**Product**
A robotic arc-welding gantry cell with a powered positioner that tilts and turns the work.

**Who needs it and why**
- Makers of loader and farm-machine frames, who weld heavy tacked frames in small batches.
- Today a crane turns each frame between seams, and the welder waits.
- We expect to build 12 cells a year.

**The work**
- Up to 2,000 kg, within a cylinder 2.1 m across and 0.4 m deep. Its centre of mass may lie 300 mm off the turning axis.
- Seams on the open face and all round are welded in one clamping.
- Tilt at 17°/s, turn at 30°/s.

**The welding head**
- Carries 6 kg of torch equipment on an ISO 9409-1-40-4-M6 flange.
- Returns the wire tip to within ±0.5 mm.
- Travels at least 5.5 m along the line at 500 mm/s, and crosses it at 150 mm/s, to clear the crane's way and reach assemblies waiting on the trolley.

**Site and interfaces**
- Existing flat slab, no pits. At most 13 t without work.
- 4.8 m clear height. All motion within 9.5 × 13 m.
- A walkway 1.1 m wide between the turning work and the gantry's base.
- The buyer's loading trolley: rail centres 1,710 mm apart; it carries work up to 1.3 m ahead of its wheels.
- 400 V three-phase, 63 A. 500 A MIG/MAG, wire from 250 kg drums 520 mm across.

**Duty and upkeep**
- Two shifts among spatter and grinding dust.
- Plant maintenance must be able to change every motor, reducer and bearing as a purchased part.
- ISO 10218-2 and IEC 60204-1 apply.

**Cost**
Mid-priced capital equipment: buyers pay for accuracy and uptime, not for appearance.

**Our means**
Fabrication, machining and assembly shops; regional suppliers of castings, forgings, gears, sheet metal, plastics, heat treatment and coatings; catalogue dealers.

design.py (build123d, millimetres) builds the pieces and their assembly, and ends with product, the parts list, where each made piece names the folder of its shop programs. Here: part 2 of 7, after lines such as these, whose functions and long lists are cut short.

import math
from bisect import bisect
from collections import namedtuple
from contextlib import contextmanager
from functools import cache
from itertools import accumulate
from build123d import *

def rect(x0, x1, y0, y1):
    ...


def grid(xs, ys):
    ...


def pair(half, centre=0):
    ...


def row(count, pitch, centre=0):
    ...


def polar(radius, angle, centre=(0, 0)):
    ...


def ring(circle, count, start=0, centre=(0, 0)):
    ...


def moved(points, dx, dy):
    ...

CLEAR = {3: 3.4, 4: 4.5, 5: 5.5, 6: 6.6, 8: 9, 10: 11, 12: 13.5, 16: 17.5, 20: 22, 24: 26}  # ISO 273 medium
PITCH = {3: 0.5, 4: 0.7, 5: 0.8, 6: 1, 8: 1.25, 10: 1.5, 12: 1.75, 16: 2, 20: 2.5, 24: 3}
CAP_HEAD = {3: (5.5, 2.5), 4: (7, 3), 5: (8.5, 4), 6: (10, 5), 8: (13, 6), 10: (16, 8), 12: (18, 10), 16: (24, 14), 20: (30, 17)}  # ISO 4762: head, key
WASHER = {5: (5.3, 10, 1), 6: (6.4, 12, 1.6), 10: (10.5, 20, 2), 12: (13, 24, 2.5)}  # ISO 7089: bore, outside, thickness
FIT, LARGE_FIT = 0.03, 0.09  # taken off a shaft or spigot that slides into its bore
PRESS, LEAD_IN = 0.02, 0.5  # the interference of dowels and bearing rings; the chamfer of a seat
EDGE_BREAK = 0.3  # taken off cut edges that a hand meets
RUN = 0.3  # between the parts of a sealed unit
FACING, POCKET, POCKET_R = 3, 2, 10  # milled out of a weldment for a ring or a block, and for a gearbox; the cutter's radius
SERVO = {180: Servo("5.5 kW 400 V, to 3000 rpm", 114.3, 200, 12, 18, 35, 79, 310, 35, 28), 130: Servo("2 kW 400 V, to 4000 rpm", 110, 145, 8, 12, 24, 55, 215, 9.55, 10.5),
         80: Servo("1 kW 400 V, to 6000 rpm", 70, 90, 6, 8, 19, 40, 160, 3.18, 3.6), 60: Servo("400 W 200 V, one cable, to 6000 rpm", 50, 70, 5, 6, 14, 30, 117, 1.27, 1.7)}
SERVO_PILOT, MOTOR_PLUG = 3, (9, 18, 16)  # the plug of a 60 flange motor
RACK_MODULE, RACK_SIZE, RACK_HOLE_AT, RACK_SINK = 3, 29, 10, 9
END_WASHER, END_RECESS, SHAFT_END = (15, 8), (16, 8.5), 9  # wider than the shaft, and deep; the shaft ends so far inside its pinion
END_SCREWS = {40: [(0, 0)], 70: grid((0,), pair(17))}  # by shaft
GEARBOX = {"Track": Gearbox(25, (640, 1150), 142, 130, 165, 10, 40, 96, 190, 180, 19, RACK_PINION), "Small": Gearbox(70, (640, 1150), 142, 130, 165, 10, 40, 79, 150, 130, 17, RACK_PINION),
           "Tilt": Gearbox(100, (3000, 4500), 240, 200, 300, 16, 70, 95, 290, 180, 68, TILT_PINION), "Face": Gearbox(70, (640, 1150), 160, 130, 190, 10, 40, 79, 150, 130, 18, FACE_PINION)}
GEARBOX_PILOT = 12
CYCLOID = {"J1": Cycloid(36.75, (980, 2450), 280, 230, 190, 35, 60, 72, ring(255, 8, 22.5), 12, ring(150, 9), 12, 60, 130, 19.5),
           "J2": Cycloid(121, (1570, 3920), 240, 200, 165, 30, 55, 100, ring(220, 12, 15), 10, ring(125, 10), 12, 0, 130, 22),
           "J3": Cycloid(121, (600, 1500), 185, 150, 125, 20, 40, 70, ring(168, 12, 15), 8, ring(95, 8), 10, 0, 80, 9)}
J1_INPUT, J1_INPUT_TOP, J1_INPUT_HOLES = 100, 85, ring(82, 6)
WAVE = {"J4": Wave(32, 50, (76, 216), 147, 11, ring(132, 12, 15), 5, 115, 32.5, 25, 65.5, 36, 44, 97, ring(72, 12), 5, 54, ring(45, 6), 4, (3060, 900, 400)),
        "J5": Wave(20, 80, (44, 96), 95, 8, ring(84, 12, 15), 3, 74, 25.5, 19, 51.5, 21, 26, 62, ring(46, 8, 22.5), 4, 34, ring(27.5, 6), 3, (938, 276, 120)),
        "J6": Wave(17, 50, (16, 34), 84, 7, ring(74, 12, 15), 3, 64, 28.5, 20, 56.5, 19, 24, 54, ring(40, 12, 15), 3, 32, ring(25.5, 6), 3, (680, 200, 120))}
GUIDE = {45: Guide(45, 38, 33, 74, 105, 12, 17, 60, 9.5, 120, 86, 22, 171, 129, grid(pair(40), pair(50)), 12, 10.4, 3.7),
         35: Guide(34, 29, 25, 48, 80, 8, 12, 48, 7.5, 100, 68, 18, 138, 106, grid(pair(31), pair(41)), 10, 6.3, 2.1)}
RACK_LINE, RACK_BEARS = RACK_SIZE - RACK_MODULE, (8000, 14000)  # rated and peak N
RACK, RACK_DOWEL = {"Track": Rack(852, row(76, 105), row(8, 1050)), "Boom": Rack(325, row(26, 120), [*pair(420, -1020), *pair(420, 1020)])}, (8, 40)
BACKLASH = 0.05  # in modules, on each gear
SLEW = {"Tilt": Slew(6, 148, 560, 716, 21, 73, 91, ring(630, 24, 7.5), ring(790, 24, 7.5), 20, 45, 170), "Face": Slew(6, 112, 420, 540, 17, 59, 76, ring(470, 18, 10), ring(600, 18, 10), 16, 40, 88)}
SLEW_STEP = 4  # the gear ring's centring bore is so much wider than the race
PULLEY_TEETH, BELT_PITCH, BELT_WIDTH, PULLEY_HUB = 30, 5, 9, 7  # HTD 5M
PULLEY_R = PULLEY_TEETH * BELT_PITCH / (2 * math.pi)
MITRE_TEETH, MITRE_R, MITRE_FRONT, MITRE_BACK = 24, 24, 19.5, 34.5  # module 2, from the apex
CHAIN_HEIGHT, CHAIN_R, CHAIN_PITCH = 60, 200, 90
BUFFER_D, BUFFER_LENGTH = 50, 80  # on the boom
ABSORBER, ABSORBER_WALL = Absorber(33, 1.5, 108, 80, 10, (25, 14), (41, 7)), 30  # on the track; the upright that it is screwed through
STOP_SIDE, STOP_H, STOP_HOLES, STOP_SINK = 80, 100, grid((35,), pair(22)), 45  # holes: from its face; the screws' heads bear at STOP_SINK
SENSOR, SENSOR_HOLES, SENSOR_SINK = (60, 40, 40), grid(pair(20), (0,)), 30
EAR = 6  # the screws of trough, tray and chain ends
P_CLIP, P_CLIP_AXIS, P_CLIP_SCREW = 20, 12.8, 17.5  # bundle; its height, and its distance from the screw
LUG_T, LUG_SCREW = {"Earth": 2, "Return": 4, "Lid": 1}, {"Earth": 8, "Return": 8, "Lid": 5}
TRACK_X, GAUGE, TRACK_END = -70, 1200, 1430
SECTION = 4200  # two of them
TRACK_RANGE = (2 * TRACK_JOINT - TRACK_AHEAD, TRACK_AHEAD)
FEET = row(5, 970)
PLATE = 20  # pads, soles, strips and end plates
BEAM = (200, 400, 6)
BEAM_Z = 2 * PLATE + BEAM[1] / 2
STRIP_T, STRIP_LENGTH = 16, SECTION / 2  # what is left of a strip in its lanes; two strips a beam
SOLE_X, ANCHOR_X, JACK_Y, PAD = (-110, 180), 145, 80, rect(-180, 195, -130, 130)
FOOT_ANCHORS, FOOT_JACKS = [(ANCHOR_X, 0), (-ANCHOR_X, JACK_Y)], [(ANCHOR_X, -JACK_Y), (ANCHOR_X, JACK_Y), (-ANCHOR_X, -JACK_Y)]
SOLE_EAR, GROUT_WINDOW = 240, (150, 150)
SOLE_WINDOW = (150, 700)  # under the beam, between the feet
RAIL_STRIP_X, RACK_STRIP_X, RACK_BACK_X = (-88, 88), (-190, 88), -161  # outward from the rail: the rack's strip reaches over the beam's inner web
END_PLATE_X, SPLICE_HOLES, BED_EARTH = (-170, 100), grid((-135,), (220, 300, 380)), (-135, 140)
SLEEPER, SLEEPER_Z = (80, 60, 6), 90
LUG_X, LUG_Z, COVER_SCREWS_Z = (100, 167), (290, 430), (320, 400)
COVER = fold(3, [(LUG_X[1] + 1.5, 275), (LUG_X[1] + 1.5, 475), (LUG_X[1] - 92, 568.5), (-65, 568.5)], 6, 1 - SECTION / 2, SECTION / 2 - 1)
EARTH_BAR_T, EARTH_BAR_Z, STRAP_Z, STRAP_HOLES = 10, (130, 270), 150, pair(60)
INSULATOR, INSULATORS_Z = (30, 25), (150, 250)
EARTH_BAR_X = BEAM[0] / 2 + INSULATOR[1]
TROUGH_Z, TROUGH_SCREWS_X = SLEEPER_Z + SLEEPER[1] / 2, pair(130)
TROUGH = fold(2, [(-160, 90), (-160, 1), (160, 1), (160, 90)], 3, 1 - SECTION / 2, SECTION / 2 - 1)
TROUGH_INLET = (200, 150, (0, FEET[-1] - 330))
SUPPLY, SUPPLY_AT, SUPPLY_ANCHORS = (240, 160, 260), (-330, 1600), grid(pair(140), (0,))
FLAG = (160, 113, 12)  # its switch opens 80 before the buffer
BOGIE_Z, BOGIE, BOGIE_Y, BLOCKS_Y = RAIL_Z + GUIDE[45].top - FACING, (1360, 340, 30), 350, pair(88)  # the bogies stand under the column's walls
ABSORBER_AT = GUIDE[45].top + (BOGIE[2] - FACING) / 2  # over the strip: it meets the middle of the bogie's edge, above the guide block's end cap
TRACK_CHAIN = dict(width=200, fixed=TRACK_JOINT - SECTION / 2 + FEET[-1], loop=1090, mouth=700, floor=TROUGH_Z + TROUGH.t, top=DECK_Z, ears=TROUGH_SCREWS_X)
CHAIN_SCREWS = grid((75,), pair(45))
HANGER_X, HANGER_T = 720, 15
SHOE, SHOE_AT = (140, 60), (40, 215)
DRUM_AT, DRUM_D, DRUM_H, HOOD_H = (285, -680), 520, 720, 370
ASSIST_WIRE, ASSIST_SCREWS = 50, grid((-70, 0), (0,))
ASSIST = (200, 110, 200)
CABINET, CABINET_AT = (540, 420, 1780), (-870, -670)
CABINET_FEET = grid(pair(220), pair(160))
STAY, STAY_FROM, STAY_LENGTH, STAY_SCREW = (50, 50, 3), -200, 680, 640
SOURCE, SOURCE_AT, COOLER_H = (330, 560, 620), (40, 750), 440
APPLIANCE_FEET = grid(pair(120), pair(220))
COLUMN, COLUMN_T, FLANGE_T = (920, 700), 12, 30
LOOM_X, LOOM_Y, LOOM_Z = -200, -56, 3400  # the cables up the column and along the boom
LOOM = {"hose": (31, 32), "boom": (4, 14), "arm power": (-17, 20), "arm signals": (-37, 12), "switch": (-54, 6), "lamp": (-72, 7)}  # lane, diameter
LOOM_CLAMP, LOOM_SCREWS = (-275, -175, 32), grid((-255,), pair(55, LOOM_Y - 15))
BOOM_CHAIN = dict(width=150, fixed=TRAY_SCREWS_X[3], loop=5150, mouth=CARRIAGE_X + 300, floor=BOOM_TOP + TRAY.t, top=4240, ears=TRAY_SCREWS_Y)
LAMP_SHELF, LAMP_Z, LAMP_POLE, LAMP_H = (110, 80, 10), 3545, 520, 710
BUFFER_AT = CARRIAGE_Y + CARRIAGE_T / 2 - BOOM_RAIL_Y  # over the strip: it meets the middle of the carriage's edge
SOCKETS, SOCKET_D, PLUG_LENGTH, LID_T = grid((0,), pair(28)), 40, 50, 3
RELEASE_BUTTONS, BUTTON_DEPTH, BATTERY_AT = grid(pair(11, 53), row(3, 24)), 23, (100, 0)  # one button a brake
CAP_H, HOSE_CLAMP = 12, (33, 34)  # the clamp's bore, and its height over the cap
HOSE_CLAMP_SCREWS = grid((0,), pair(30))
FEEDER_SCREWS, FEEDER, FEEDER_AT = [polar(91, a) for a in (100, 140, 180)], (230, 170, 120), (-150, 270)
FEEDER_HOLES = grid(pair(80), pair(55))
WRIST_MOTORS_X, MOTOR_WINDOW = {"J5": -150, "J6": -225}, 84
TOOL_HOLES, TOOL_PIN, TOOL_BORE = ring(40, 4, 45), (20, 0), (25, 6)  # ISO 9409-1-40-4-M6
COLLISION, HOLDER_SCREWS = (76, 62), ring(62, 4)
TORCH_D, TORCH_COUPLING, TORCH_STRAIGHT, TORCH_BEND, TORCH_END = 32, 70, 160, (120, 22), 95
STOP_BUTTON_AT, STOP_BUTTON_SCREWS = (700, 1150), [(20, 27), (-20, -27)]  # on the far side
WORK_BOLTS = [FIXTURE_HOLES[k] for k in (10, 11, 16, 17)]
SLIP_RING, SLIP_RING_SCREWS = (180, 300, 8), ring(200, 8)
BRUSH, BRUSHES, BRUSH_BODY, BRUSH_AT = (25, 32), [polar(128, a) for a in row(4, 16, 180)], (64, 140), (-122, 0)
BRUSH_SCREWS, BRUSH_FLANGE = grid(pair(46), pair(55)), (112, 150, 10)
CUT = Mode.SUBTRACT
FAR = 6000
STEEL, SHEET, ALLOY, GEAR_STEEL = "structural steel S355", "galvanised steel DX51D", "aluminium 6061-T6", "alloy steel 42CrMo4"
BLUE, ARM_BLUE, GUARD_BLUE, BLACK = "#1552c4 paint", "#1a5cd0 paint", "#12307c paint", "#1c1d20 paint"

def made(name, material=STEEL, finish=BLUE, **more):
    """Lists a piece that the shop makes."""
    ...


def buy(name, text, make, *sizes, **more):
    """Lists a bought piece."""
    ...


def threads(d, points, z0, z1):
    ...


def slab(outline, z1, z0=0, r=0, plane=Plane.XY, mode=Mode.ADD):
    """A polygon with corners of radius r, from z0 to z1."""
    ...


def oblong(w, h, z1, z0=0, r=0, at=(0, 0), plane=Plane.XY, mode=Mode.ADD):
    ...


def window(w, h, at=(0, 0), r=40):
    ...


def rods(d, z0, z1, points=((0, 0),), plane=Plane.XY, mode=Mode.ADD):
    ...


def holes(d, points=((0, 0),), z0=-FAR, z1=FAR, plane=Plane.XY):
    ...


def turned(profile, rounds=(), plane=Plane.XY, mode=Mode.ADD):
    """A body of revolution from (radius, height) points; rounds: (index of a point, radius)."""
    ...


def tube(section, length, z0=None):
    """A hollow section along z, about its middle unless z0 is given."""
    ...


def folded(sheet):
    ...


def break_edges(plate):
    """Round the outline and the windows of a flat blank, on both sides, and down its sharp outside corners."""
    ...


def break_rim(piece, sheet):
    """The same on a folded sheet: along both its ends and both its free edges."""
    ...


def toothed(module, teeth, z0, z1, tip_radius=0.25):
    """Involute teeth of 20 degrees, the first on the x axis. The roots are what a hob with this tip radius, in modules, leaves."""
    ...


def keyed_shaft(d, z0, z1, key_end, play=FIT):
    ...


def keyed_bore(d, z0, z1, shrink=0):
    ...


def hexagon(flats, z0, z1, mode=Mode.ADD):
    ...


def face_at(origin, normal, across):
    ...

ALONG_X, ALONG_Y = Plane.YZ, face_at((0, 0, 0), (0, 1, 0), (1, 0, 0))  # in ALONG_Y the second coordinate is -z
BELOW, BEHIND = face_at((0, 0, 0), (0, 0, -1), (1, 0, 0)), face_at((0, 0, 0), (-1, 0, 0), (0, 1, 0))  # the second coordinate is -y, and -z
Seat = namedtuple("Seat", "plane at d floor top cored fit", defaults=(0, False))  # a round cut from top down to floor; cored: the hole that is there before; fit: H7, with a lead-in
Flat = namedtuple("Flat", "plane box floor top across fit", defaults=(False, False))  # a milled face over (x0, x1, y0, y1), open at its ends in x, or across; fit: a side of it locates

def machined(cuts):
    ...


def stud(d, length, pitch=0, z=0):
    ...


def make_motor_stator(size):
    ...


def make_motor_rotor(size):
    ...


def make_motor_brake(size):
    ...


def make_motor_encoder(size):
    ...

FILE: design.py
@cache
def make_motor_plug():
    """It goes in along -z, and its cable leaves along y."""
    high, wide, long = MOTOR_PLUG
    with BuildPart() as plug:
        oblong(long, wide, high, r=2)
        rods(10, -5, 0)
    return plug.part


buy("Motor plug", "keyed angle plug with latch for a one-cable servo motor", make_motor_plug, material="PBT-GF30", finish="black plastic", grams=12)
for frame_size, servo in SERVO.items():
    sold_as = f"AC servo motor {servo.text}, {frame_size} flange, {servo.torque} N m, with oil-tight shaft end, 24 V spring brake and absolute encoder"
    for part_name, maker, share, colour in (("stator", make_motor_stator, 0.6, BLACK), ("rotor", make_motor_rotor, 0.22, "bright steel"), ("brake", make_motor_brake, 0.14, "#3a3c40 paint"), ("encoder", make_motor_encoder, 0.04, "black plastic")):
        buy(f"Motor {frame_size} {part_name}", sold_as, maker, frame_size, material="steel", finish=colour, grams=round(1000 * servo.kg * share))


def gearbox_levels(kind):
    """The carrier's radius and top, and the input sleeve's radius."""
    g = GEARBOX[kind]
    return 0.34 * g.size, g.length - SERVO[g.motor].reach - 12, SERVO[g.motor].shaft / 2 + 10


@cache
def make_gearbox_case(kind):
    g, (carrier, top, sleeve) = GEARBOX[kind], gearbox_levels(kind)
    m, pilot = SERVO[g.motor], (g.pilot - FIT) / 2
    with BuildPart() as case:
        oblong(g.size, g.size, 2 * g.screw, r=POCKET_R)
        turned([(0, -GEARBOX_PILOT), (pilot - 1, -GEARBOX_PILOT), (pilot, 1 - GEARBOX_PILOT), (pilot, g.length), (0, g.length)])
        oblong(g.motor, g.motor, g.length, g.length - 2.5 * m.screw, r=0.1 * g.motor)
        holes(CLEAR[g.screw] if kind in SLEW else g.screw, ring(g.circle, 4, 45), 0, 2 * g.screw)
        holes(m.screw, ring(m.circle, 4, 45), g.length - 2 * m.screw, g.length)
        holes(m.pilot, z0=g.length - SERVO_PILOT - 1, z1=g.length)
        holes(g.shaft + RUN)
        holes(2 * (carrier + RUN), z0=10, z1=top + 8 + 2 * RUN)
        holes(2 * (sleeve + RUN), z0=top, z1=g.length)
    return case.part


@cache
def make_gearbox_output(kind):
    g, (carrier, top, _) = GEARBOX[kind], gearbox_levels(kind)
    collar = g.pinion.width + g.pinion.hub_length - SHAFT_END - g.reach
    with BuildPart() as shaft:
        keyed_shaft(g.shaft, -g.reach, top, collar, 0)
        rods(g.shaft + 10, collar, -GEARBOX_PILOT - RUN)
        holes(12, END_SCREWS[g.shaft], -g.reach, 28 - g.reach)
        rods(2 * carrier, 10 + RUN, top)
    return shaft.part


@cache
def make_gearbox_input(kind):
    g, (carrier, top, sleeve) = GEARBOX[kind], gearbox_levels(kind)
    m = SERVO[g.motor]
    with BuildPart() as sun:
        rods(2 * sleeve, top + RUN, g.length - 8)
        rods(2 * sleeve + 16, top + RUN, top + 8 + RUN)
        keyed_bore(m.shaft, g.length - m.reach - 1, g.length)
    return sun.part


for kind_name, box in GEARBOX.items():
    sold_as, servo = f"planetary gearbox {box.size}, {box.ratio} to 1, {box.bears[0]} N m, low backlash, for a {box.motor} flange", SERVO[box.motor]
    buy(f"{kind_name} gearbox case", sold_as, make_gearbox_case, kind_name, material="steel", finish="grey steel", grams=620 * box.kg,
        threads=threads(box.screw, [] if kind_name in SLEW else ring(box.circle, 4, 45), 0, 2 * box.screw) + threads(servo.screw, ring(servo.circle, 4, 45), box.length, box.length - 2 * servo.screw))
    buy(f"{kind_name} gearbox output", sold_as, make_gearbox_output, kind_name, material="alloy steel", finish="bright steel", grams=365 * box.kg, threads=threads(12, END_SCREWS[box.shaft], -box.reach, 28 - box.reach))
    buy(f"{kind_name} gearbox input", sold_as, make_gearbox_input, kind_name, material="alloy steel", finish="bright steel", grams=15 * box.kg)


def cycloid_input(joint):
    """The input shaft's radius."""
    c = CYCLOID[joint]
    return c.bore / 2 + 8 if c.bore else SERVO[c.motor].shaft / 2 + 8


@cache
def make_cycloid_case(joint):
    c = CYCLOID[joint]
    inner, body = c.output / 2 + RUN, (c.body - LARGE_FIT) / 2
    with BuildPart() as case:  # pin ring, with the outer races of the angular contact pair and the lip seal
        turned([(inner, 8), (body - 1, 8), (body, 9), (body, c.z0), (c.flange / 2, c.z0), (c.flange / 2, c.z1), (body, c.z1), (body, c.length - 1), (body - 1, c.length), (inner, c.length),
                (inner, c.length - 10), (inner + 7, c.length - 10), (inner + 7, 18), (inner, 18)])
        holes(CLEAR[c.case_screw], c.case_holes)
    return case.part


@cache
def make_cycloid_output(joint):
    c = CYCLOID[joint]
    r, inner = (c.output - LARGE_FIT) / 2, cycloid_input(joint) + RUN
    with BuildPart() as carrier:  # with its cranks and lobed discs
        turned([(inner, 0), (r - 1, 0), (r, 1), (r, 18 + RUN), (r + 7, 18 + RUN), (r + 7, c.length - 10 - RUN), (r, c.length - 10 - RUN), (r, c.length), (inner, c.length),
                (inner, c.length - 8), (inner + 5, c.length - 8), (inner + 5, c.length - 20), (inner, c.length - 20)])
        if not c.bore:
            rods(2 * inner + 2, 0, 12)
        holes(c.out_screw, c.out_holes, 0, 2 * c.out_screw)
    return carrier.part


@cache
def make_cycloid_input(joint):
    c, r = CYCLOID[joint], cycloid_input(joint)
    with BuildPart() as shaft:
        rods(2 * r + 10, c.length - 20 + RUN, c.length - 8 - RUN)
        if c.bore:
            rods(2 * r, 4, J1_INPUT_TOP)
            rods(J1_INPUT - FIT, c.length + 1, J1_INPUT_TOP)
            holes(c.bore)
            holes(5, J1_INPUT_HOLES, J1_INPUT_TOP - 10, J1_INPUT_TOP)
        else:
            rods(2 * r, 20, c.length + 10)
            keyed_bore(SERVO[c.motor].shaft, c.length - 36, c.length + 10)
    return shaft.part


for joint_name, unit in CYCLOID.items():
    sold_as = f"cycloidal reducer{', hollow' if unit.bore else ''}, {unit.ratio} to 1, {unit.bears[0]} N m, sealed, with its angular contact main bearings"
    buy(f"{joint_name} reducer case", sold_as, make_cycloid_case, joint_name, material="alloy steel", finish="blackened steel", grams=round(360 * unit.kg))
    buy(f"{joint_name} reducer output", sold_as, make_cycloid_output, joint_name, material="alloy steel", finish="bright steel", grams=round(610 * unit.kg), threads=threads(unit.out_screw, unit.out_holes, 0, 2 * unit.out_screw))
    buy(f"{joint_name} reducer input", sold_as, make_cycloid_input, joint_name, material="alloy steel", finish="bright steel", grams=round((60 if unit.bore else 20) * unit.kg),
        threads=threads(5, J1_INPUT_HOLES, J1_INPUT_TOP, J1_INPUT_TOP - 10) if unit.bore else [])


def wave_end(joint):
    """The input end of a strain wave unit, below its seat."""
    return WAVE[joint].face + 1 - WAVE[joint].length


@cache
def make_wave_case(joint):
    w = WAVE[joint]
    r = (w.body - FIT) / 2
    with BuildPart() as case:
        turned([(w.shaft / 2 + RUN, -w.depth), (r - 0.8, -w.depth), (r, 0.8 - w.depth), (r, 0), (w.flange / 2, 0), (w.flange / 2, w.thick), (r, w.thick), (r, w.face - 3.8), (r - 0.8, w.face - 3),
                (w.output / 2 + RUN, w.face - 3), (w.output / 2 + RUN, 11), (w.output / 2 + 2 + RUN, 11), (w.output / 2 + 2 + RUN, 2), (w.shaft / 2 + RUN, 2)])
        holes(CLEAR[w.case_screw], w.case_holes)
    return case.part


@cache
def make_wave_output(joint):
    w = WAVE[joint]
    r = (w.output - FIT) / 2
    with BuildPart() as disc:  # on its crossed rollers
        turned([(w.shaft / 2 + RUN, 2 + RUN), (r + 2, 2 + RUN), (r + 2, 11 - RUN), (r, 11 - RUN), (r, w.face - 0.5), (r - 0.5, w.face), (w.shaft / 2 + RUN, w.face)])
        holes(w.out_screw, w.out_holes, w.face - 2 * w.out_screw, w.face)
    return disc.part


@cache
def make_wave_input(joint):
    w, low = WAVE[joint], wave_end(joint)
    with BuildPart() as shaft:
        turned([(w.bore / 2, low), ((w.input - FIT) / 2, low), ((w.input - FIT) / 2, -w.depth - RUN), (w.shaft / 2, -w.depth - RUN), (w.shaft / 2, w.face - 1), (w.bore / 2, w.face - 1)])
        holes(w.in_screw, w.in_holes, low, low + 5.5)
    return shaft.part


for joint_name, unit in WAVE.items():
    sold_as = f"strain wave reducer, hollow unit {unit.size}, {unit.ratio} to 1, {unit.bears[0]} N m, bore {unit.bore}, with crossed roller bearing"
    buy(f"{joint_name} reducer case", sold_as, make_wave_case, joint_name, material="alloy steel", finish="grey steel", grams=unit.grams[0])
    buy(f"{joint_name} reducer output", sold_as, make_wave_output, joint_name, material="bearing steel", finish="bright steel", grams=unit.grams[1], threads=threads(unit.out_screw, unit.out_holes, unit.face, unit.face - 2 * unit.out_screw))
    buy(f"{joint_name} reducer input", sold_as, make_wave_input, joint_name, material="alloy steel", finish="bright steel", grams=unit.grams[2], threads=threads(unit.in_screw, unit.in_holes, wave_end(joint_name), wave_end(joint_name) + 5.5))


def rail_section(size, play):
    g = GUIDE[size]
    w, n, h = g.width / 2 + play, g.waist / 2 + play, g.height
    half = [(w, -play), (w, 0.45 * h), (n, 0.58 * h), (n, 0.68 * h), (w, 0.8 * h), (w, 0.95 * h + play), (w - 0.05 * h, h + play)]
    return half + [(-y, z) for y, z in half[::-1]]


def rail_holes(size):
    return grid(row(GUIDE[size].count, GUIDE[size].pitch), (0,))


@cache
def make_rail(size):
    g = GUIDE[size]
    with BuildPart() as rail:
        slab(rail_section(size, 0), g.count * g.pitch / 2, -g.count * g.pitch / 2, plane=ALONG_X)
        holes(CLEAR[g.screw], rail_holes(size), 0, g.height)
        holes(CAP_HEAD[g.screw][0] + 1.5, rail_holes(size), g.height - g.sink, g.height)
    return rail.part


@cache
def make_guide_block(size):
    g = GUIDE[size]
    with BuildPart() as block:
        oblong(g.steel, g.body, g.top, g.gap)
        oblong(g.steel, g.wide, g.top, g.top - g.flange)
        oblong(g.length, g.body - 2, g.top - 2, g.gap, r=3)  # end caps with wipers
        slab(rail_section(size, 0.08), g.length, -g.length, plane=ALONG_X, mode=CUT)
        holes(g.thread, g.holes, g.top - g.flange, g.top)
    return block.part


for rail_size, guide in GUIDE.items():
    buy(f"Rail {rail_size}", f"profile rail size {rail_size}, butt-jointed set {guide.count * guide.pitch} long", make_rail, rail_size, material="bearing steel", finish="ground steel", grams=round(guide.kg_m * guide.count * guide.pitch))
    buy(f"Guide block {rail_size}", f"recirculating ball carriage for profile rail size {rail_size}, long, flanged", make_guide_block, rail_size, material="bearing steel", finish="ground steel", grams=1000 * guide.kg,
        threads=threads(guide.thread, guide.holes, guide.top, guide.top - guide.flange))


def rack_holes(kind):
    return grid(RACK[kind].screws, (RACK_HOLE_AT,))


def rack_dowels(kind):
    return grid(RACK[kind].dowels, (RACK_HOLE_AT,))


@cache
def make_rack(kind):
    pitch, flank = math.pi * RACK_MODULE, math.tan(math.radians(20))
    half, root, end = pitch / 4 - BACKLASH * RACK_MODULE / 2, RACK_LINE - 1.25 * RACK_MODULE, RACK[kind].teeth * pitch / 2
    tooth = [(half + (RACK_LINE - root) * flank, root), (half - RACK_MODULE * flank, RACK_SIZE), (RACK_MODULE * flank - half, RACK_SIZE), (-half - (RACK_LINE - root) * flank, root)]
    with BuildPart() as rack:
        slab([(-end, root), (-end, 0), (end, 0), (end, root)] + [(x + u, y) for x in row(RACK[kind].teeth, pitch)[::-1] for u, y in tooth], RACK_SIZE)
        holes(CLEAR[8], rack_holes(kind), 0, RACK_SIZE)
        holes(14, rack_holes(kind), RACK_SIZE - RACK_SINK, RACK_SIZE)
        holes(RACK_DOWEL[0], rack_dowels(kind))  # reamed together with the strip
    return rack.part


for kind_name, (tooth_count, *_) in RACK.items():
    buy(f"{kind_name} rack", f"hardened gear rack module 3, 29 x 29, butted lengths, {tooth_count} teeth", make_rack, kind_name, material="steel C45", finish="blackened steel", grams=round(54 * tooth_count))


@cache
def make_slew_inner(kind):
    s = SLEW[kind]
    r, mid = s.race / 2, (s.z0 + s.z1) / 2
    with BuildPart() as race:  # with its balls
        turned([(s.bore / 2, 1), (s.bore / 2 + 1, 0), (r, 0), (r, mid - 12), (r + 12, mid), (r, mid + 12), (r, s.z1), (s.bore / 2, s.z1)])
        if kind == "Tilt":
            holes(s.screw, s.inner_holes, 0, 2 * s.screw)
        else:
            holes(CLEAR[s.screw], s.inner_holes)
            holes(CAP_HEAD[s.screw][0] + 2, s.inner_holes, s.grip, s.z1)
    return race.part


@cache
def make_slew_outer(kind):
    s = SLEW[kind]
    r, mid, step = s.race / 2 + RUN, (s.z0 + s.z1) / 2, (s.race + SLEW_STEP) / 2
    with BuildPart() as race:
        toothed(s.module, s.teeth, s.z0, s.height, 0)
        turned([(0, 0), (r, 0), (r, mid - 12), (r + 12, mid), (r, mid + 12), (r, s.height - 5), (step, s.height - 5), (step, s.height - 1), (step + 1, s.height), (0, s.height)], mode=CUT)
        if kind == "Tilt":
            holes(CLEAR[s.screw], s.outer_holes)
            holes(CAP_HEAD[s.screw][0] + 2, s.outer_holes, s.z0, s.height - s.grip)
        else:
            holes(s.screw, s.outer_holes, s.height - 2 * s.screw, s.height)
    return race.part


for kind_name, slew in SLEW.items():
    sold_as = f"sealed four-point slewing ring bearing {slew.race}, outer gear module {slew.module}, {slew.teeth} teeth"
    buy(f"{kind_name} inner ring", sold_as, make_slew_inner, kind_name, material="alloy steel", finish="blackened steel", grams=460 * slew.kg, threads=threads(slew.screw, slew.inner_holes, 0, 2 * slew.screw) if kind_name == "Tilt" else [])
    buy(f"{kind_name} gear ring", sold_as, make_slew_outer, kind_name, material="alloy steel", finish="blackened steel", grams=540 * slew.kg,
        threads=threads(slew.screw, slew.outer_holes, slew.height, slew.height - 2 * slew.screw) if kind_name == "Face" else [])


@cache
def make_pulley(kind):
    """The belt runs about z = 0; the hub or the seat lies below."""
    tip, face = PULLEY_R - 0.57, BELT_WIDTH / 2 + 0.5
    with BuildPart() as pulley:
        rods(2 * tip, -face, face)
        holes(3.4, ring(2 * tip - 1, PULLEY_TEETH), -face, face)
        rods(2 * tip + 4, face, face + 1)
        rods(2 * tip + 4, -face - 1, -face)
        if kind == "Flange":  # it shuts the reducer's hollow shaft
            rods(40, -9.5, -face)
            holes(WAVE["J5"].input, z0=-9.5, z1=-7.5)
            holes(CLEAR[3], WAVE["J5"].in_holes)
        else:
            rods(33, -face - 1 - PULLEY_HUB, -face)
            keyed_bore(14, -20, 20) if kind == "Keyed" else holes(14)
            holes(4, [(0, -face - 1 - PULLEY_HUB / 2)], 0, 20, ALONG_X)
    return pulley.part


@cache
def make_belt(centres):
    with BuildPart() as belt:  # its teeth are left out
        with BuildSketch():
            with Locations((-centres / 2, 0)):
                SlotCenterToCenter(centres, 2 * (PULLEY_R + 1.17))
                SlotCenterToCenter(centres, 2 * (PULLEY_R - 0.55), mode=CUT)
        extrude(amount=BELT_WIDTH / 2, both=True)
    return belt.part


@cache
def make_mitre_gear(keyed):
    """The apex is the origin, and the back looks down. The teeth are drawn straight"""
    step = 360 / MITRE_TEETH
    tooth = [(MITRE_R - 3.4, -0.3), (MITRE_R, -0.215), (MITRE_R + 2.6, -0.085), (MITRE_R + 2.6, 0.085), (MITRE_R, 0.215), (MITRE_R - 3.4, 0.3)]
    with BuildPart() as gear:
        for z in (MITRE_FRONT, MITRE_R + 1.5):
            with BuildSketch(Plane.XY.offset(-z)):
                Polygon(*[polar(r * z / MITRE_R, (k + share) * step) for k in range(MITRE_TEETH) for r, share in tooth], align=None)
        loft(ruled=True)
        turned([(0, 0), (MITRE_R + 1.3, 0), (MITRE_R + 1.3, -22.7), (21, -27), (0, -27)], mode=Mode.INTERSECT)
        rods(32 if keyed else 36, -MITRE_BACK, -MITRE_R)
        if keyed:
            holes(14)
            holes(4, [(0, -30.5)], 0, 20, ALONG_X)
        else:
            holes(WAVE["J6"].bore - 3)
            holes(31.6, z0=-27.5, z1=0)
            holes(CLEAR[3], WAVE["J6"].in_holes)
    return gear.part


def radial_thread(d, r0, r1, z):
    return [{"male": False, "d": d, "pitch": PITCH[d], "from": [r1, 0, z], "to": [r0, 0, z]}]


buy("Keyed pulley", "timing pulley HTD 5M, 30 teeth, 9 mm belt, bore 14, keyway", make_pulley, "Keyed", material="aluminium", finish="aluminium", grams=60, threads=radial_thread(4, 9.3, 16.5, -6 - PULLEY_HUB / 2))
buy("Plain pulley", "timing pulley HTD 5M, 30 teeth, 9 mm belt, bore 14", make_pulley, "Plain", material="aluminium", finish="aluminium", grams=60, threads=radial_thread(4, 7, 16.5, -6 - PULLEY_HUB / 2))
buy("Flange pulley", "timing pulley HTD 5M, 30 teeth, 9 mm belt, bored and drilled to order", make_pulley, "Flange", material="aluminium", finish="aluminium", grams=50)
for joint_name, motor_x in WRIST_MOTORS_X.items():
    buy(f"{joint_name} belt", f"timing belt HTD 5M, 9 wide, endless, {PULLEY_TEETH * BELT_PITCH - 2 * motor_x} long", make_belt, -motor_x, material="rubber", finish="black rubber", grams=20, flexible=True)
buy("Mitre pinion", "hardened spiral mitre gear module 2, 24 teeth, bore 14", make_mitre_gear, True, material="alloy steel", finish="bright steel", grams=100, threads=radial_thread(4, 7, 16, -30.5))
buy("Mitre wheel", "hardened spiral mitre gear module 2, 24 teeth, bored and drilled to order", make_mitre_gear, False, material="alloy steel", finish="bright steel", grams=70)


@cache
def make_circlip(bore, outside, t):
    with BuildPart() as clip:
        turned([(bore / 2, 0), (outside / 2, 0), (outside / 2, t), (bore / 2, t)])
        slab(rect(0, outside, -1, 1), t, mode=CUT)
    return clip.part


buy("Circlip 15", "external circlip DIN 471, 15 x 1", make_circlip, 14.3, 18.6, 1, material="spring steel", finish="blackened steel", grams=0.7, flexible=True)
buy("Circlip 50", "external circlip DIN 471, 50 x 2", make_circlip, 47, 56, 2, material="spring steel", finish="blackened steel", grams=10, flexible=True)


def chain_of(kind):
    return TRACK_CHAIN if kind == "Track" else BOOM_CHAIN


def chain_links(width, x0, x1, z):
    """A straight run of links: two side bands, with a cross bar above and below at each link."""
    slab(rect(x0, x1, *pair(width / 2)), z + CHAIN_HEIGHT, z)
    slab(rect(x0, x1, *pair(width / 2 - 10)), z + CHAIN_HEIGHT - 6, z + 6, mode=CUT)
    count = int((x1 - x0) / CHAIN_PITCH) - 1
    with Locations(*[(x, 0, z + CHAIN_HEIGHT / 2) for x in row(count, CHAIN_PITCH, (x0 + x1 + CHAIN_PITCH) / 2 - 2)]):
        Box(CHAIN_PITCH - 30, width - 20, CHAIN_HEIGHT, mode=CUT)


@cache
def make_chain_lower(kind):
    """The run that lies in the trough, from the fixed end. The chain is drawn as two stiff runs"""
    c = chain_of(kind)
    with BuildPart() as run:
        chain_links(c["width"], 20, c["loop"] - c["fixed"] + 45, 0)
        slab(rect(-20, 30, c["ears"][0] - 12, c["ears"][1] + 12), 4)
        holes(CLEAR[EAR], grid((0,), c["ears"]), 0, 4)
    return run.part


@cache
def make_chain_upper(kind):
    """The bend and the upper run, from the moving end; z = 0 is the trough's floor."""
    c = chain_of(kind)
    length, mid, top, half = c["loop"] - c["mouth"], CHAIN_HEIGHT / 2 + CHAIN_R, c["top"] - c["floor"], c["width"] / 2
    inner, outer, bend = CHAIN_R - CHAIN_HEIGHT / 2, CHAIN_R + CHAIN_HEIGHT / 2, face_at((length, 0, mid), (0, 1, 0), (1, 0, 0))
    with BuildPart() as run:
        turned(rect(inner, outer, -half, half), plane=bend)
        turned(rect(inner + 6, outer - 6, 10 - half, half - 10), plane=bend, mode=CUT)
        with Locations(*[bend.location * Rot(0, 0, a) * Pos(CHAIN_R, 0, 0) for a in row(6, 26, -10)]):
            Box(2 * CHAIN_HEIGHT, 48, c["width"] - 20, mode=CUT)
        slab(rect(-FAR, length, -FAR, FAR), FAR, -FAR, mode=CUT)
        slab(rect(0, FAR, -FAR, FAR), CHAIN_HEIGHT + 6, -FAR, mode=CUT)
        chain_links(c["width"], 0, length, mid + inner)
        slab(rect(50, 100, -half, half), top, mid + outer)  # end bracket, screwed on through its open link
        holes(CLEAR[8], CHAIN_SCREWS)
        holes(20, CHAIN_SCREWS, 0, mid + outer)
    return run.part


for kind_name in RACK:
    run = chain_of(kind_name)
    sold_as = f"energy chain {run['width']} x 60, bend radius {CHAIN_R}, with end brackets and strain-relief combs"
    buy(f"{kind_name} chain lower run", sold_as + ", fixed half", make_chain_lower, kind_name, material="PA6-GF30", finish="#2a2b2e plastic", grams=round(2.8 * (run["loop"] - run["fixed"])))
    buy(f"{kind_name} chain upper run", sold_as + ", moving half", make_chain_upper, kind_name, material="PA6-GF30", finish="#2a2b2e plastic", grams=round(2.8 * (run["loop"] - run["mouth"] + math.pi * CHAIN_R)))


@cache
def make_buffer():
    with BuildPart() as buffer:
        turned([(0, -15), (6, -15), (6, 0), (BUFFER_D / 2, 0), (BUFFER_D / 2, BUFFER_LENGTH), (0, BUFFER_LENGTH)], [(4, 6)])
    return buffer.part


@cache
def make_shock_absorber():
    """z = 0 is the front of its threaded body, and its rod is fully out."""
    a = ABSORBER
    with BuildPart() as absorber:
        rods(a.thread, -a.body, 0)
        chamfer(absorber.edges().filter_by(GeomType.CIRCLE), 1)
        rods(a.rod, 0, a.reach)
        rods(a.button[0], a.reach - a.button[1], a.reach)
    return absorber.part


@cache
def make_absorber_nut():
    flats, t = ABSORBER.nut
    with BuildPart() as nut:
        hexagon(flats, 0, t)
        holes(ABSORBER.thread)
    return nut.part


@cache
def make_sensor():
    with BuildPart() as switch:
        oblong(*SENSOR, r=4)
        holes(CLEAR[5], SENSOR_HOLES)
        holes(10, SENSOR_HOLES, SENSOR_SINK)
    return switch.part


@cache
def make_collector_shoe():
    reach = HANGER_X - (TRACK_X + GAUGE / 2 + EARTH_BAR_X + EARTH_BAR_T)
    with BuildPart() as shoe:
        oblong(*SHOE, 35, r=4)
        oblong(SHOE[0] - 30, SHOE[1] - 15, reach, 35, r=3)
        holes(8, grid(pair(50), (0,)), 0, 20)
    return shoe.part


@cache
def make_earth_brush():
    """Four brushes in a carrier that pulls out backward; z = 0 is the back of the faceplate's seat."""
    reach = FLANGE_T - FACING + SLEW["Face"].height - SLIP_RING[2]
    with BuildPart() as carrier:
        oblong(*BRUSH_FLANGE[:2], 0, -BRUSH_FLANGE[2], r=8)
        oblong(*BRUSH_BODY, reach - 10, r=6)
        for point in moved(BRUSHES, -BRUSH_AT[0], 0):
            oblong(*BRUSH, reach, reach - 10, at=point)
        holes(CLEAR[8], BRUSH_SCREWS)
        holes(8, z0=-BRUSH_FLANGE[2], z1=2)  # terminal
    return carrier.part


buy("Buffer", "polyurethane buffer 50 x 80 with an M12 stud", make_buffer, material="rubber", finish="#d8b23a plastic", grams=160, threads=stud(12, 15))
buy("Shock absorber", "safety shock absorber M33 x 1.5, 50 mm stroke, 620 J, with its own end stop", make_shock_absorber, material="steel", finish="blackened steel", grams=630,
    threads=stud(ABSORBER.thread, ABSORBER.body, ABSORBER.pitch))
buy("Absorber nut", "lock nut M33 x 1.5", make_absorber_nut, material="steel", finish="blackened steel", grams=33,
    threads=[{"male": False, "d": ABSORBER.thread, "pitch": ABSORBER.pitch, "from": [0, 0, 0], "to": [0, 0, ABSORBER.nut[1]]}])
buy("Limit switch", "inductive limit switch 24 V, two channels, 20 mm range, head set to front or side", make_sensor, material="PBT-GF30", finish="#c9ccd0 plastic", grams=150)
buy("Collector shoe", "spring-loaded welding current collector 600 A in an insulating holder, 10 mm stroke, drawn at half of it", make_collector_shoe, material="copper", finish="copper", grams=3000, threads=threads(8, grid(pair(50), (0,)), 0, 20))
buy("Face earth brush", "insulated carrier with four spring-loaded metal-graphite brushes 32 x 25, 600 A, drawn at half of their 10 mm stroke", make_earth_brush, material="brass", finish="brass", grams=3500,
    threads=threads(8, [(0, 0)], -BRUSH_FLANGE[2], 2))


@cache
def make_cabinet():
    w, d, h = CABINET
    with BuildPart() as case:
        slab(rect(-w / 2, w / 2, 25 - d / 2, d / 2), h, r=6)
        slab(rect(3 - w / 2, w / 2 - 3, 28 - d / 2, d / 2 - 3), h - 25, 25, mode=CUT)
        for z, tall in ((250, 300), (650, 300), (1050, 240), (1380, 200)):  # mains unit, amplifiers, processor and safety board
            slab(rect(40 - w / 2, w / 2 - 40, 0, d / 2 - 3), z + tall, z)
        holes(12, CABINET_FEET, 0, 22)
        holes(12, [stay_screw()], h - 22, h)
    return case.part


def stay_screw():
    """Where the stay meets the cabinet's roof, from the cabinet's middle."""
    x, y = polar(STAY_SCREW, 225, (STAY_FROM, -COLUMN[1] / 2))
    return x - CABINET_AT[0], y - CABINET_AT[1]


@cache
def make_cabinet_door():
    w, d, h = CABINET
    with BuildPart() as door:
        slab(rect(-w / 2, w / 2, 0, h), d / 2, d / 2 - 25, r=6, plane=Plane.XZ)
        for z in (60, 880):  # seams of plinth and upper door
            slab(rect(-w / 2, w / 2, z - 2, z + 2), d / 2, d / 2 - 6, plane=Plane.XZ, mode=CUT)
        rods(36, d / 2, d / 2 + 20, [(-20, 560), (-20, 1330)], Plane.XZ)  # locks
    return door.part


@cache
def make_cabinet_fittings():
    """Main switch, pendant and cooler grilles on their back strip."""
    w, d, h = CABINET
    with BuildPart() as fittings:
        slab(rect(-w / 2 + 6, -w / 2 + 60, 70, 860), d / 2 + 12, d / 2, plane=Plane.XZ)
        slab(rect(-w / 2 + 6, -w / 2 + 20, 860, 1700), d / 2 + 4, d / 2, plane=Plane.XZ)
        slab(rect(-w / 2 + 6, w / 2 - 40, 1690, 1704), d / 2 + 4, d / 2, plane=Plane.XZ)
        slab(rect(120, 134, 1000, 1700), d / 2 + 4, d / 2, plane=Plane.XZ)
        slab(rect(-w / 2 + 10, -170, 1100, 1300), d / 2 + 15, d / 2, r=8, plane=Plane.XZ)
        rods(150, d / 2, d / 2 + 35, [(-175, 1625)], Plane.XZ)
        slab(rect(40, 230, 1390, 1695), d / 2 + 55, d / 2, r=40, plane=Plane.XZ)
        slab(rect(40, 230, 960, 1290), d / 2 + 18, d / 2, r=8, plane=Plane.XZ)
        with Locations(*[(135, -d / 2 - 18, z) for z in row(9, 32, 1125)]):
            Box(160, 16, 14, mode=CUT)
    return fittings.part


CONTROLLER = "robot controller 3 x 400 V 25 kVA with twelve servo amplifiers, encoder battery, safety module, 24 V supply and teach pendant"
buy("Controller case", CONTROLLER, make_cabinet, material="steel", finish="#262a36 paint", grams=150000, threads=threads(12, CABINET_FEET, 0, 22) + threads(12, [stay_screw()], CABINET[2], CABINET[2] - 22))
buy("Controller door", CONTROLLER, make_cabinet_door, material="steel", finish="#a9b0bc paint", grams=22000)
buy("Controller fittings", CONTROLLER, make_cabinet_fittings, material="ABS", finish="#33383f plastic", grams=6000)


@cache
def make_appliance(height):
    """A case with louvres in its front; its feet take M8 screws."""
    w, d, _ = SOURCE
    with BuildPart() as case:
        slab(rect(-d / 2, d / 2, 0, height), w / 2, -w / 2, r=20, plane=ALONG_X)
        with Locations(*[(0, d / 2, z) for z in row(7, 30, height / 2 - 40)]):
            Box(w - 80, 16, 12, mode=CUT)
        holes(8, APPLIANCE_FEET, 0, 16)
    return case.part


WELDING_SET = "MIG/MAG welding source 500 A, 3 x 400 V, on its torch cooler"
buy("Cooler", WELDING_SET, make_appliance, COOLER_H, material="steel", finish="#b9bcc0 paint", grams=35000, threads=threads(8, APPLIANCE_FEET, 0, 16))
buy("Welding source", WELDING_SET, make_appliance, SOURCE[2], material="steel", finish="#d0201a paint", grams=62000)


@cache
def make_wire_drum():
    with BuildPart() as drum:
        slab(ring(DRUM_D, 8, 22.5), DRUM_H, r=30)
        turned([(0, 20), (130, 20), (130, 560), (225, 560), (225, DRUM_H), (0, DRUM_H)], mode=CUT)  # the coil of wire lines it
    return drum.part


@cache
def make_drum_hood():
    with BuildPart() as hood:
        turned([(226, 0), (255, 0), (255, 35), (235, 45), (60, HOOD_H - 20), (18, HOOD_H), (18, HOOD_H + 40), (6, HOOD_H + 40), (6, HOOD_H - 5), (56, HOOD_H - 24), (226, 45)])
    return hood.part


DRUM = "pay-off drum, 250 kg of 1.2 mm filler, with its hood"
buy("Wire drum", DRUM, make_wire_drum, material="card", finish="#f26a21 paint", grams=255000)
buy("Drum hood", DRUM, make_drum_hood, material="PP", finish="#55565a plastic", grams=2000)

@cache
def make_assist_frame():
    w, d, h = ASSIST
    with BuildPart() as frame:
        oblong(w, d, h, r=10)
        slab(rect(-w, w, -d, d / 2 - 8), h - 25, 25, mode=CUT)
        holes(6, ASSIST_SCREWS, 0, 14)
        holes(12, [(ASSIST_WIRE, 0)])
    return frame.part


@cache
def make_assist_drive():
    w, d, h = ASSIST
    with BuildPart() as drive:
        slab(rect(8 - w / 2, w / 2 - 8, 6 - d / 2, d / 2 - 8), h - 25, 25, r=8)
        rods(44, d / 2 - 6, d / 2 + 6, grid((28, 73), (h / 2,)), Plane.XZ)  # feed rolls
        holes(12, [(ASSIST_WIRE, 0)])
    return drive.part


@cache
def make_feeder_case():
    w, h, d = FEEDER
    with BuildPart() as case:
        oblong(w, h, d, r=25)
        oblong(w - 60, h - 50, d, d - 12, r=10, mode=CUT)
        rods(44, w / 2, w / 2 + 30, [(0, d / 2)], ALONG_X)  # torch connector
        rods(24, -w / 2 - 25, -w / 2, [(0, d / 2)], ALONG_X)  # wire inlet
        holes(6, FEEDER_HOLES, 0, 14)
    return case.part


@cache
def make_feeder_drive():
    w, h, d = FEEDER
    with BuildPart() as drive:
        oblong(w - 62, h - 52, d + 4, d - 12, r=10)
        rods(40, d, d + 14, grid(pair(32), pair(22)))  # four feed rolls
    return drive.part


buy("Assist feeder frame", "assist feeder 24 V with an insulated drive", make_assist_frame, material="aluminium", finish="#d8352a paint", grams=1500, threads=threads(6, ASSIST_SCREWS, 0, 14) + threads(12, [(ASSIST_WIRE, 0)], 0, 25))
buy("Assist feeder drive", "assist feeder 24 V with an insulated drive", make_assist_drive, material="aluminium", finish="#9a9da3 paint", grams=2500)
buy("Wire feeder case", "robot MIG/MAG feeder 42 V, four rolls, with gas valve", make_feeder_case, material="PA6-GF30", finish="#d81f18 plastic", grams=3800, threads=threads(6, FEEDER_HOLES, 0, 14))
buy("Wire feeder drive", "robot MIG/MAG feeder 42 V, four rolls, with gas valve", make_feeder_drive, material="aluminium", finish="#35363a paint", grams=1800)


@cache
def make_collision_switch():
    d, length = COLLISION
    with BuildPart() as switch:
        turned([(0, -4), (12.5 - FIT / 2, -4), (12.5 - FIT / 2, 0), (d / 2 - 6, 0), (d / 2, 6), (d / 2, 24), (d / 2 - 4, 27), (d / 2, 30), (d / 2 - 4, 33), (d / 2, 36), (d / 2 - 4, 39), (d / 2, 42), (d / 2, length), (0, length)])
        holes(CLEAR[6], TOOL_HOLES)
        holes(11, TOOL_HOLES, 12, length)
        holes(6.05, [TOOL_PIN], 0, 8)
        holes(5, HOLDER_SCREWS, length - 12, length)
    return switch.part


def torch_point(along):
    """A point on the straight end of the torch's neck, and its direction."""
    r, bend = TORCH_BEND
    way = Vector(math.sin(math.radians(bend)), 0, math.cos(math.radians(bend)))
    return Vector(r * (1 - way.Z), 0, TORCH_STRAIGHT + r * way.X) + way * along, way


@cache
def make_torch_neck():
    """z = 0 is its shoulder. Behind it, in line with the neck, the cable's coupling brings wire, current, gas and coolant."""
    with BuildPart() as neck:
        with BuildLine(Plane.XZ) as path:
            straight = Line((0, 0), (0, TORCH_STRAIGHT))
            arc = JernArc(straight @ 1, straight % 1, TORCH_BEND[0], -TORCH_BEND[1])
            Line(arc @ 1, arc @ 1 + (arc % 1) * 20)
        with BuildSketch():
            Circle(10)
        sweep(path=path.line)
        turned([(0, -TORCH_COUPLING), (11, -TORCH_COUPLING), (14, 15 - TORCH_COUPLING), (14, -18), (TORCH_D / 2, -16), (TORCH_D / 2, 0), (20, 0), (20, 12), (15, 18), (15, 85), (10, 100), (0, 100)])
        slab(rect(TORCH_D / 2 - 1, TORCH_D, -10, 10), 0, -18, mode=CUT)  # the flat that clocks it in its holder
    return neck.part


@cache
def make_torch_nut():
    with BuildPart() as nut:
        hexagon(41, 0, 8)
        holes(TORCH_D)
    return nut.part


@cache
def make_torch_nozzle():
    start, way = torch_point(20)
    end = TORCH_END - 20
    with BuildPart() as nozzle:  # with contact tip and wire
        turned([(0, 0), (12.5, 0), (12.5, 0.5 * end), (9, end - 12), (7.5, end - 12), (7.5, 0.5 * end), (3.5, 0.5 * end), (3, end - 12), (0.6, end - 12), (0.6, end), (0, end)], plane=face_at(start, way, (0, 1, 0)))
    return nozzle.part


buy("Collision switch", "torch collision switch 24 V for an ISO 9409-1-40 flange, insulating", make_collision_switch, material="aluminium", finish=BLACK, grams=600, threads=threads(5, HOLDER_SCREWS, COLLISION[1], COLLISION[1] - 12))
TORCH_SET = "robot MIG/MAG torch 500 A, water-cooled, 22 degree neck, with insulated body and in-line cable coupling"
buy("Torch neck", TORCH_SET, make_torch_neck, material="brass", finish="#2b2c30 paint", grams=900, threads=stud(TORCH_D, 12, 1.5, -4))
buy("Torch nozzle", TORCH_SET, make_torch_nozzle, material="copper", finish="copper", grams=120)
buy("Torch nut", "lock nut M32 x 1.5", make_torch_nut, material="brass", finish="nickel", grams=40, threads=[{"male": False, "d": TORCH_D, "pitch": 1.5, "from": [0, 0, 0], "to": [0, 0, 8]}])


@cache
def make_signal_lamp():
    with BuildPart() as lamp:
        turned([(0, 0), (40, 0), (40, 8), (13, 14), (13, LAMP_POLE), (30, LAMP_POLE + 10), (30, LAMP_H), (0, LAMP_H)], [(6, 10)])
        holes(12, grid(pair(28), (0,)), 8, 20)
        holes(CLEAR[5], grid(pair(28), (0,)), 0, 20)
        holes(24, z0=0, z1=5)  # the cable comes in from below
    return lamp.part


@cache
def make_stop_button():
    with BuildPart() as button:
        oblong(68, 68, 53, r=5)
        turned([(0, 53), (14.75, 53), (14.75, 64), (11, 64), (11, 73), (20, 75), (20, 88), (0, 92)])
        holes(CLEAR[4], grid(*map(pair, STOP_BUTTON_SCREWS[0])))
        holes(9, grid(*map(pair, STOP_BUTTON_SCREWS[0])), 2.5, 53)  # its lid comes off for the screws
        holes(20.4, z0=0, z1=2.5)  # knock-out
    return button.part


@cache
def make_socket():
    with BuildPart() as socket:  # with its keyed plug
        turned([(10, -14), (SOCKET_D / 2, -14), (SOCKET_D / 2, 0), (24, 0), (24, 4), (20, 4), (20, 12), (24, 12), (24, 32), (15, PLUG_LENGTH), (10, PLUG_LENGTH)])
    return socket.part


@cache
def make_socket_nut():
    with BuildPart() as nut:
        hexagon(46, 0, 5)
        holes(SOCKET_D)
    return nut.part


@cache
def make_conduit_nipple():
    with BuildPart() as nipple:
        hexagon(17, 0, 12)
        rods(12, -25, 0)
        holes(8)
    return nipple.part


@cache
def make_grommet(w, h, r, t, bores):
    """It lines an opening w x h, with corners of radius r, in a wall from z = 0 to t, and snaps in from above. With bores it is split, and grips those cables."""
    with BuildPart() as liner:
        for grow, z0, z1, mode in ((4, t, t + 3, Mode.ADD), (0, 0, t, Mode.ADD), (0.7, -2, 0, Mode.ADD), *[(-2, -2, t + 3, CUT)] * (not bores)):
            rods(w + 2 * grow, z0, z1, mode=mode) if w == h else oblong(w + 2 * grow, h + 2 * grow, z1, z0, r + grow, mode=mode)
        for point, d in bores:
            holes(d, [point])
    return liner.part


@cache
def make_blanking_cap(d, t):
    """It shuts a hole in a wall from z = 0 to t, and snaps in from above."""
    r = d / 2
    with BuildPart() as cap:
        turned([(r - 2, -2), (r + 0.7, -2), (r + 0.7, 0), (r, 0), (r, t), (r + 4, t), (r + 3, t + 2), (0, t + 2), (0, t), (r - 2, t)])
    return cap.part


@cache
def make_loom_clamp():
    x0, x1, t = LOOM_CLAMP
    with BuildPart() as clamp:
        slab(rect(x0, x1, LOOM_SCREWS[0][1] - 25, LOOM_SCREWS[1][1] + 25), t, r=8)
        for lane, d in LOOM.values():
            holes(d, [(LOOM_X, LOOM_Y + lane)])
        holes(CLEAR[8], LOOM_SCREWS)
    return clamp.part


@cache
def make_p_clip():
    with BuildPart() as clip:
        rods(2 * P_CLIP_AXIS, -8.7, 8.7, [(0, -P_CLIP_AXIS)], ALONG_Y)
        slab(rect(0, P_CLIP_SCREW + 7.5, -7.5, 7.5), 2)
        holes(P_CLIP, [(0, -P_CLIP_AXIS)], plane=ALONG_Y)
        holes(6.4, [(P_CLIP_SCREW, 0)], 0, 2)
        holes(WASHER[6][1] + 0.2, [(P_CLIP_SCREW, 0)], 2)  # the loop gives way to the washer
    return clip.part


@cache
def make_lug(kind):
    """Its barrel points along x."""
    t = LUG_T[kind]
    with BuildPart() as lug:
        slab(rect(-4 - 3 * t, 10 + 3 * t, *pair(4 + 2 * t)), t, r=3)
        rods(5 * t, 8 + 2 * t, 14 + 8 * t, [(0, 2.5 * t + 0.5)], ALONG_X)
        holes(LUG_SCREW[kind] + 0.4)
    return lug.part


@cache
def make_bonding_strap():
    with BuildPart() as strap:
        oblong(2 * STRAP_HOLES[1] + 30, 30, LUG_T["Return"], r=3)
        holes(CLEAR[8], grid(STRAP_HOLES, (0,)))
    return strap.part


@cache
def make_release_button():
    with BuildPart() as button:
        turned([(0, -18), (5, -18), (5, -12), (6, -12), (6, 0), (7, 0), (7, 0.7), (6.2, 1.5), (4.5, 1.5), (4.5, 1.8), (0, 1.8)])
        for x in pair(2.5):
            oblong(0.5, 2.2, -18, -BUTTON_DEPTH, at=(x, 0))
    return button.part


@cache
def make_button_nut():
    with BuildPart() as nut:
        hexagon(14, 0, 3)
        holes(12)
    return nut.part


@cache
def make_battery():
    with BuildPart() as pack:
        oblong(32, 56, 17, r=6)
        oblong(12, 80, 8, r=3)
        holes(3, grid((0,), pair(34)))
    return pack.part


@cache
def make_supply_box():
    w, d, h = SUPPLY
    with BuildPart() as case:
        oblong(w, d, h, r=12)
        oblong(w + 80, 60, 8, r=10)
        oblong(w - 8, d - 8, h - 4, 4, r=8, mode=CUT)
        rods(70, h, h + 8)
        oblong(90, 16, h + 35, h, r=6)  # handle
        holes(CLEAR[12], SUPPLY_ANCHORS)
    return case.part


@cache
def make_hose_clamp():
    bore, height = HOSE_CLAMP
    with BuildPart() as clamp:
        oblong(26, 74, 8, r=6)
        slab(rect(-20, 20, 0, height), 13, -13, plane=ALONG_X)
        rods(bore + 14, -13, 13, [(0, height)], ALONG_X)
        holes(bore, [(0, height)], plane=ALONG_X)
        holes(CLEAR[6], HOSE_CLAMP_SCREWS)
    return clamp.part


buy("Hose clamp", "dress pack holder for a 32 mm hose", make_hose_clamp, material="PA6", finish="black plastic", grams=45)
buy("Conduit nipple", "wire conduit nipple M12, bore 8", make_conduit_nipple, material="brass", finish="brass", grams=30, threads=stud(12, 25))
buy("Loom clamp", "split cable cleat, bored to order", make_loom_clamp, material="PA6", finish="black plastic", grams=450)
buy("P-clip", "rubber-lined P-clip for a 20 mm loom, 15 wide, M6", make_p_clip, material="zinc steel", finish="zinc steel", grams=15)
for kind_name, section_mm2 in (("Earth", 16), ("Return", 95), ("Lid", 4)):
    buy(f"{kind_name} lug", f"tubular cable lug {section_mm2} mm2, M{LUG_SCREW[kind_name]}", make_lug, kind_name, material="copper", finish="tin", grams=round(section_mm2 / 2))
buy("Bonding strap", "copper braid strap 95 mm2 with pressed ends, M8", make_bonding_strap, material="copper", finish="copper", grams=140)
buy("Release button", "stainless push button M12 x 0.75, momentary, 2 A", make_release_button, material="stainless steel 304", finish="stainless steel", grams=6, threads=stud(12, 12, 0.75))
buy("Release button nut", "brass nut M12 x 0.75 for a push button", make_button_nut, material="brass", finish="nickel", grams=1, threads=[{"male": False, "d": 12, "pitch": 0.75, "from": [0, 0, 0], "to": [0, 0, 3]}])
buy("Supply box", "supply box: lockable isolator 3 x 400 V 63 A with fuses, earth stud and gas coupling", make_supply_box, material="steel", finish="#c9ccd0 paint", grams=6000)
buy("Signal lamp", "three-colour signal tower 24 V on a pole", make_signal_lamp, material="PC", finish="#e4e2ea plastic", grams=700)
buy("Stop button", "emergency stop box 68 square, 40 head, two normally closed contacts, rear entry", make_stop_button, material="PC", finish="#e0c020 plastic", grams=250)
buy("Socket", "keyed circular connector M40, 37 poles, socket with plug and cable gland", make_socket, material="brass", finish="nickel", grams=320, threads=stud(SOCKET_D, 14, 1.5))
buy("Socket nut", "panel nut M40 x 1.5", make_socket_nut, material="brass", finish="nickel", grams=15, threads=[{"male": False, "d": SOCKET_D, "pitch": 1.5, "from": [0, 0, 0], "to": [0, 0, 5]}])
buy("Encoder battery", "encoder backup battery 3.6 V, primary cells with blocking diode and PTC fuse, in a holder", make_battery, material="ABS", finish="black plastic", grams=50, threads=threads(3, grid((0,), pair(34)), 0, 8))


@cache
def make_workpiece():
    with BuildPart() as frame:
        slab(rect(-300, 330, -440, 440), 15)
        slab(rect(-150, 130, -1080, 900), 200)
        slab(rect(-140, 120, -1080, 900), 190, 15, mode=CUT)
        for x, wide, high in ((-300, 25, 400), (-175, 25, 330), (360, 45, 40)):
            slab(rect(x, x + wide, -1110, 900), high)
        for y, reach in ((830, 150), (430, 380), (-380, 380), (-630, 380), (-1000, 150)):
            slab([(-290, 0), (reach, 0), (reach, -80), (0, -300), (-290, -380)], y + 15, y - 15, plane=ALONG_Y)
        for y in (700, 570, -750, -870):
            slab(rect(-290, -160, y - 8, y + 8), 330)
        holes(CLEAR[16], WORK_BOLTS, 0, 15)
        holes(34, WORK_BOLTS, 15, 500)
    return frame.part


buy("Workpiece", "customer's tacked steel frame", make_workpiece, material="steel", finish="#8c837c paint", grams=620000, prop=True)  # the user brings it: it is neither made nor bought


# ================================================================ floor track; x points outward from the rail, y along it
def strip_holes(along, length):
    """The holes of a rail or rack that fall on the strip which begins at its middle, from that strip's middle. All strips of a run are alike."""
    return [u - length / 2 for u in along if 0 < u < length]


def at_the_feet(points):
    return [(x, y + foot) for foot in FEET for x, y in points]


STOP_Y = TRACK_RANGE[1] + BOGIE_Y + BOGIE[1] / 2 + ABSORBER.reach  # face of the far stop
STRIP_STOP = STOP_Y - TRACK_END + STRIP_LENGTH / 2  # the same, on its strip
RAIL_LANES = [Flat(Plane.XY, (RAIL_STRIP_X[0] - 2, GUIDE[45].width / 2, *pair(STRIP_LENGTH / 2)), STRIP_T, PLATE, True, True),
              *(Flat(Plane.XY, (GUIDE[45].width / 2 - 2, RAIL_STRIP_X[1], *pair(STOP_SIDE / 2 + 5, y)), STRIP_T, PLATE) for y in pair(STRIP_STOP + STOP_SIDE / 2))]  # the rail lies against the shoulder
RACK_LANE = Flat(Plane.XY, (RACK_STRIP_X[0] - 2, RACK_BACK_X, *pair(STRIP_LENGTH / 2)), STRIP_T, PLATE, True, True)
STRIP_HOLDING = {"Rail": grid((60,), row(5, 480)), "Rack": grid((-125, 60), row(5, 480))}  # M8, for the mill


@made("Floor pad")
def make_floor_pad():
    with BuildPart() as pad:
        slab(PAD, PLATE, r=10)
        window(*GROUT_WINDOW)
        break_edges(pad)
        holes(CLEAR[20], FOOT_ANCHORS)
    return pad.part


@made("Track sole")
def make_track_sole():
    with BuildPart() as sole:
        slab(rect(*SOLE_X, *pair(SECTION / 2)), PLATE)
        for y in FEET:
            slab(rect(-SOLE_X[1], SOLE_X[0], *pair(SOLE_EAR / 2, y)), PLATE)
        for y in row(len(FEET) - 1, FEET[1] - FEET[0]):
            window(*SOLE_WINDOW, (0, y))
        break_edges(sole)
        holes(CLEAR[20], at_the_feet(FOOT_ANCHORS))
        holes(20, at_the_feet(FOOT_JACKS))
    return sole.part


@made("Track beam")
def make_track_beam():
    with BuildPart() as beam:
        tube(BEAM, SECTION - 2 * PLATE)
        holes(8, grid([z - BEAM_Z for z in INSULATORS_Z], FEET), 0, FAR, ALONG_X)  # for the earth bar's insulators; on the far beam they are vents
    return beam.part


@made("Beam end plate")
def make_beam_end_plate():
    with BuildPart() as end:
        slab(rect(*END_PLATE_X, *pair(BEAM[1] / 2, BEAM_Z)), PLATE)
        break_edges(end)
        holes(CLEAR[20], SPLICE_HOLES)
        holes(8, [BED_EARTH])
    return end.part


@made("Sleeper")
def make_sleeper():
    with BuildPart() as sleeper:
        tube(SLEEPER, GAUGE - BEAM[0])
        holes(EAR, grid([x - TRACK_X for x in TROUGH_SCREWS_X], (0,)), 0, FAR, face_at((0, 0, 0), (0, 1, 0), (0, 0, 1)))
    return sleeper.part


def track_strip(kind, across):
    """Its lanes are milled when the bed is welded."""
    slab(rect(*across, *pair(STRIP_LENGTH / 2)), PLATE)
    machined(RAIL_LANES)
    holes(12, grid((0,), strip_holes(row(GUIDE[45].count, GUIDE[45].pitch), STRIP_LENGTH)))
    holes(12, [(x, side * (STRIP_STOP + y)) for side in (-1, 1) for y, x in STOP_HOLES])
    holes(8, STRIP_HOLDING[kind])


@made("Rail strip")
def make_rail_strip():
    with BuildPart() as strip:
        track_strip("Rail", RAIL_STRIP_X)
    return strip.part


@made("Rack strip")
def make_rack_strip():
    with BuildPart() as strip:
        track_strip("Rack", RACK_STRIP_X)
        machined([RACK_LANE])
        for d, along in ((8, RACK["Track"].screws), (RACK_DOWEL[0] - PRESS, RACK["Track"].dowels)):
            holes(d, grid((RACK_BACK_X - RACK_HOLE_AT,), strip_holes(along, STRIP_LENGTH)))
    return strip.part


@made("Cover lug")
def make_cover_lug():
    with BuildPart() as lug:
        slab(rect(*LUG_X, *LUG_Z), PLATE)
        holes(8, grid(COVER_SCREWS_Z, (PLATE / 2,)), LUG_X[1] - 20, LUG_X[1], ALONG_X)
    return lug.part


@made("Earth bar", finish="bright steel")
def make_earth_bar():
    with BuildPart() as bar:
        oblong(EARTH_BAR_T, EARTH_BAR_Z[1] - EARTH_BAR_Z[0], SECTION / 2, -SECTION / 2)
        holes(8, grid((STRAP_Z - sum(EARTH_BAR_Z) / 2,), pair(SECTION / 2 - STRAP_HOLES[1])), plane=ALONG_X)
        holes(CLEAR[8], grid([z - sum(EARTH_BAR_Z) / 2 for z in INSULATORS_Z], FEET), plane=ALONG_X)
    return bar.part


@made("Track cover", "steel DC01")
def make_track_cover():
    with BuildPart() as cover:
        folded(COVER)
        break_rim(cover, COVER)
        holes(CLEAR[8], grid(COVER_SCREWS_Z, FEET), plane=ALONG_X)
    return cover.part


@made("Chain trough", SHEET, "zinc steel")
def make_chain_trough():
    with BuildPart() as trough:
        folded(TROUGH)
        break_rim(trough, TROUGH)
        holes(CLEAR[EAR], grid(TROUGH_SCREWS_X, FEET), plane=ALONG_Y)
        oblong(*TROUGH_INLET[:2], 10, -10, 30, TROUGH_INLET[2], ALONG_Y, CUT)
        chamfer([edge for face in trough.faces().sort_by(SortBy.AREA)[-2:] for edge in face.inner_wires().sort_by(SortBy.LENGTH)[-1].edges()], EDGE_BREAK)  # the cables lie over it
    return trough.part


STOP_BORES = [Seat(Plane.XY, point, 19, STOP_SINK, STOP_H, CLEAR[12]) for point in moved(STOP_HOLES, -STOP_SIDE / 2, 0)]


@made("Stop block")
def make_stop_block():
    with BuildPart() as stop:
        oblong(STOP_SIDE, STOP_SIDE, STOP_H)
        machined(STOP_BORES)
        holes(CLEAR[12], [bore.at for bore in STOP_BORES])
        holes(12, [(0, -BUFFER_AT)], STOP_SIDE / 2 - 22, STOP_SIDE / 2, BEHIND)
    return stop.part


ABSORBER_STEP = Flat(Plane.XY, (-STOP_SIDE / 2 - 2, STOP_SIDE / 2 - ABSORBER_WALL, *pair(STOP_SIDE / 2)), STOP_SINK, STOP_H, True)


@made("Absorber block")
def make_absorber_block():
    """Its foot is screwed down in front of the upright that carries the absorber."""
    with BuildPart() as block:
        oblong(STOP_SIDE, STOP_SIDE, STOP_H)
        machined([ABSORBER_STEP])
        holes(CLEAR[12], [bore.at for bore in STOP_BORES])
        holes(ABSORBER.thread, [(0, ABSORBER_AT)], plane=ALONG_X)
    return block.part


@made("Switch flag")
def make_switch_flag():
    with BuildPart() as flag:
        oblong(*FLAG)
    return flag.part
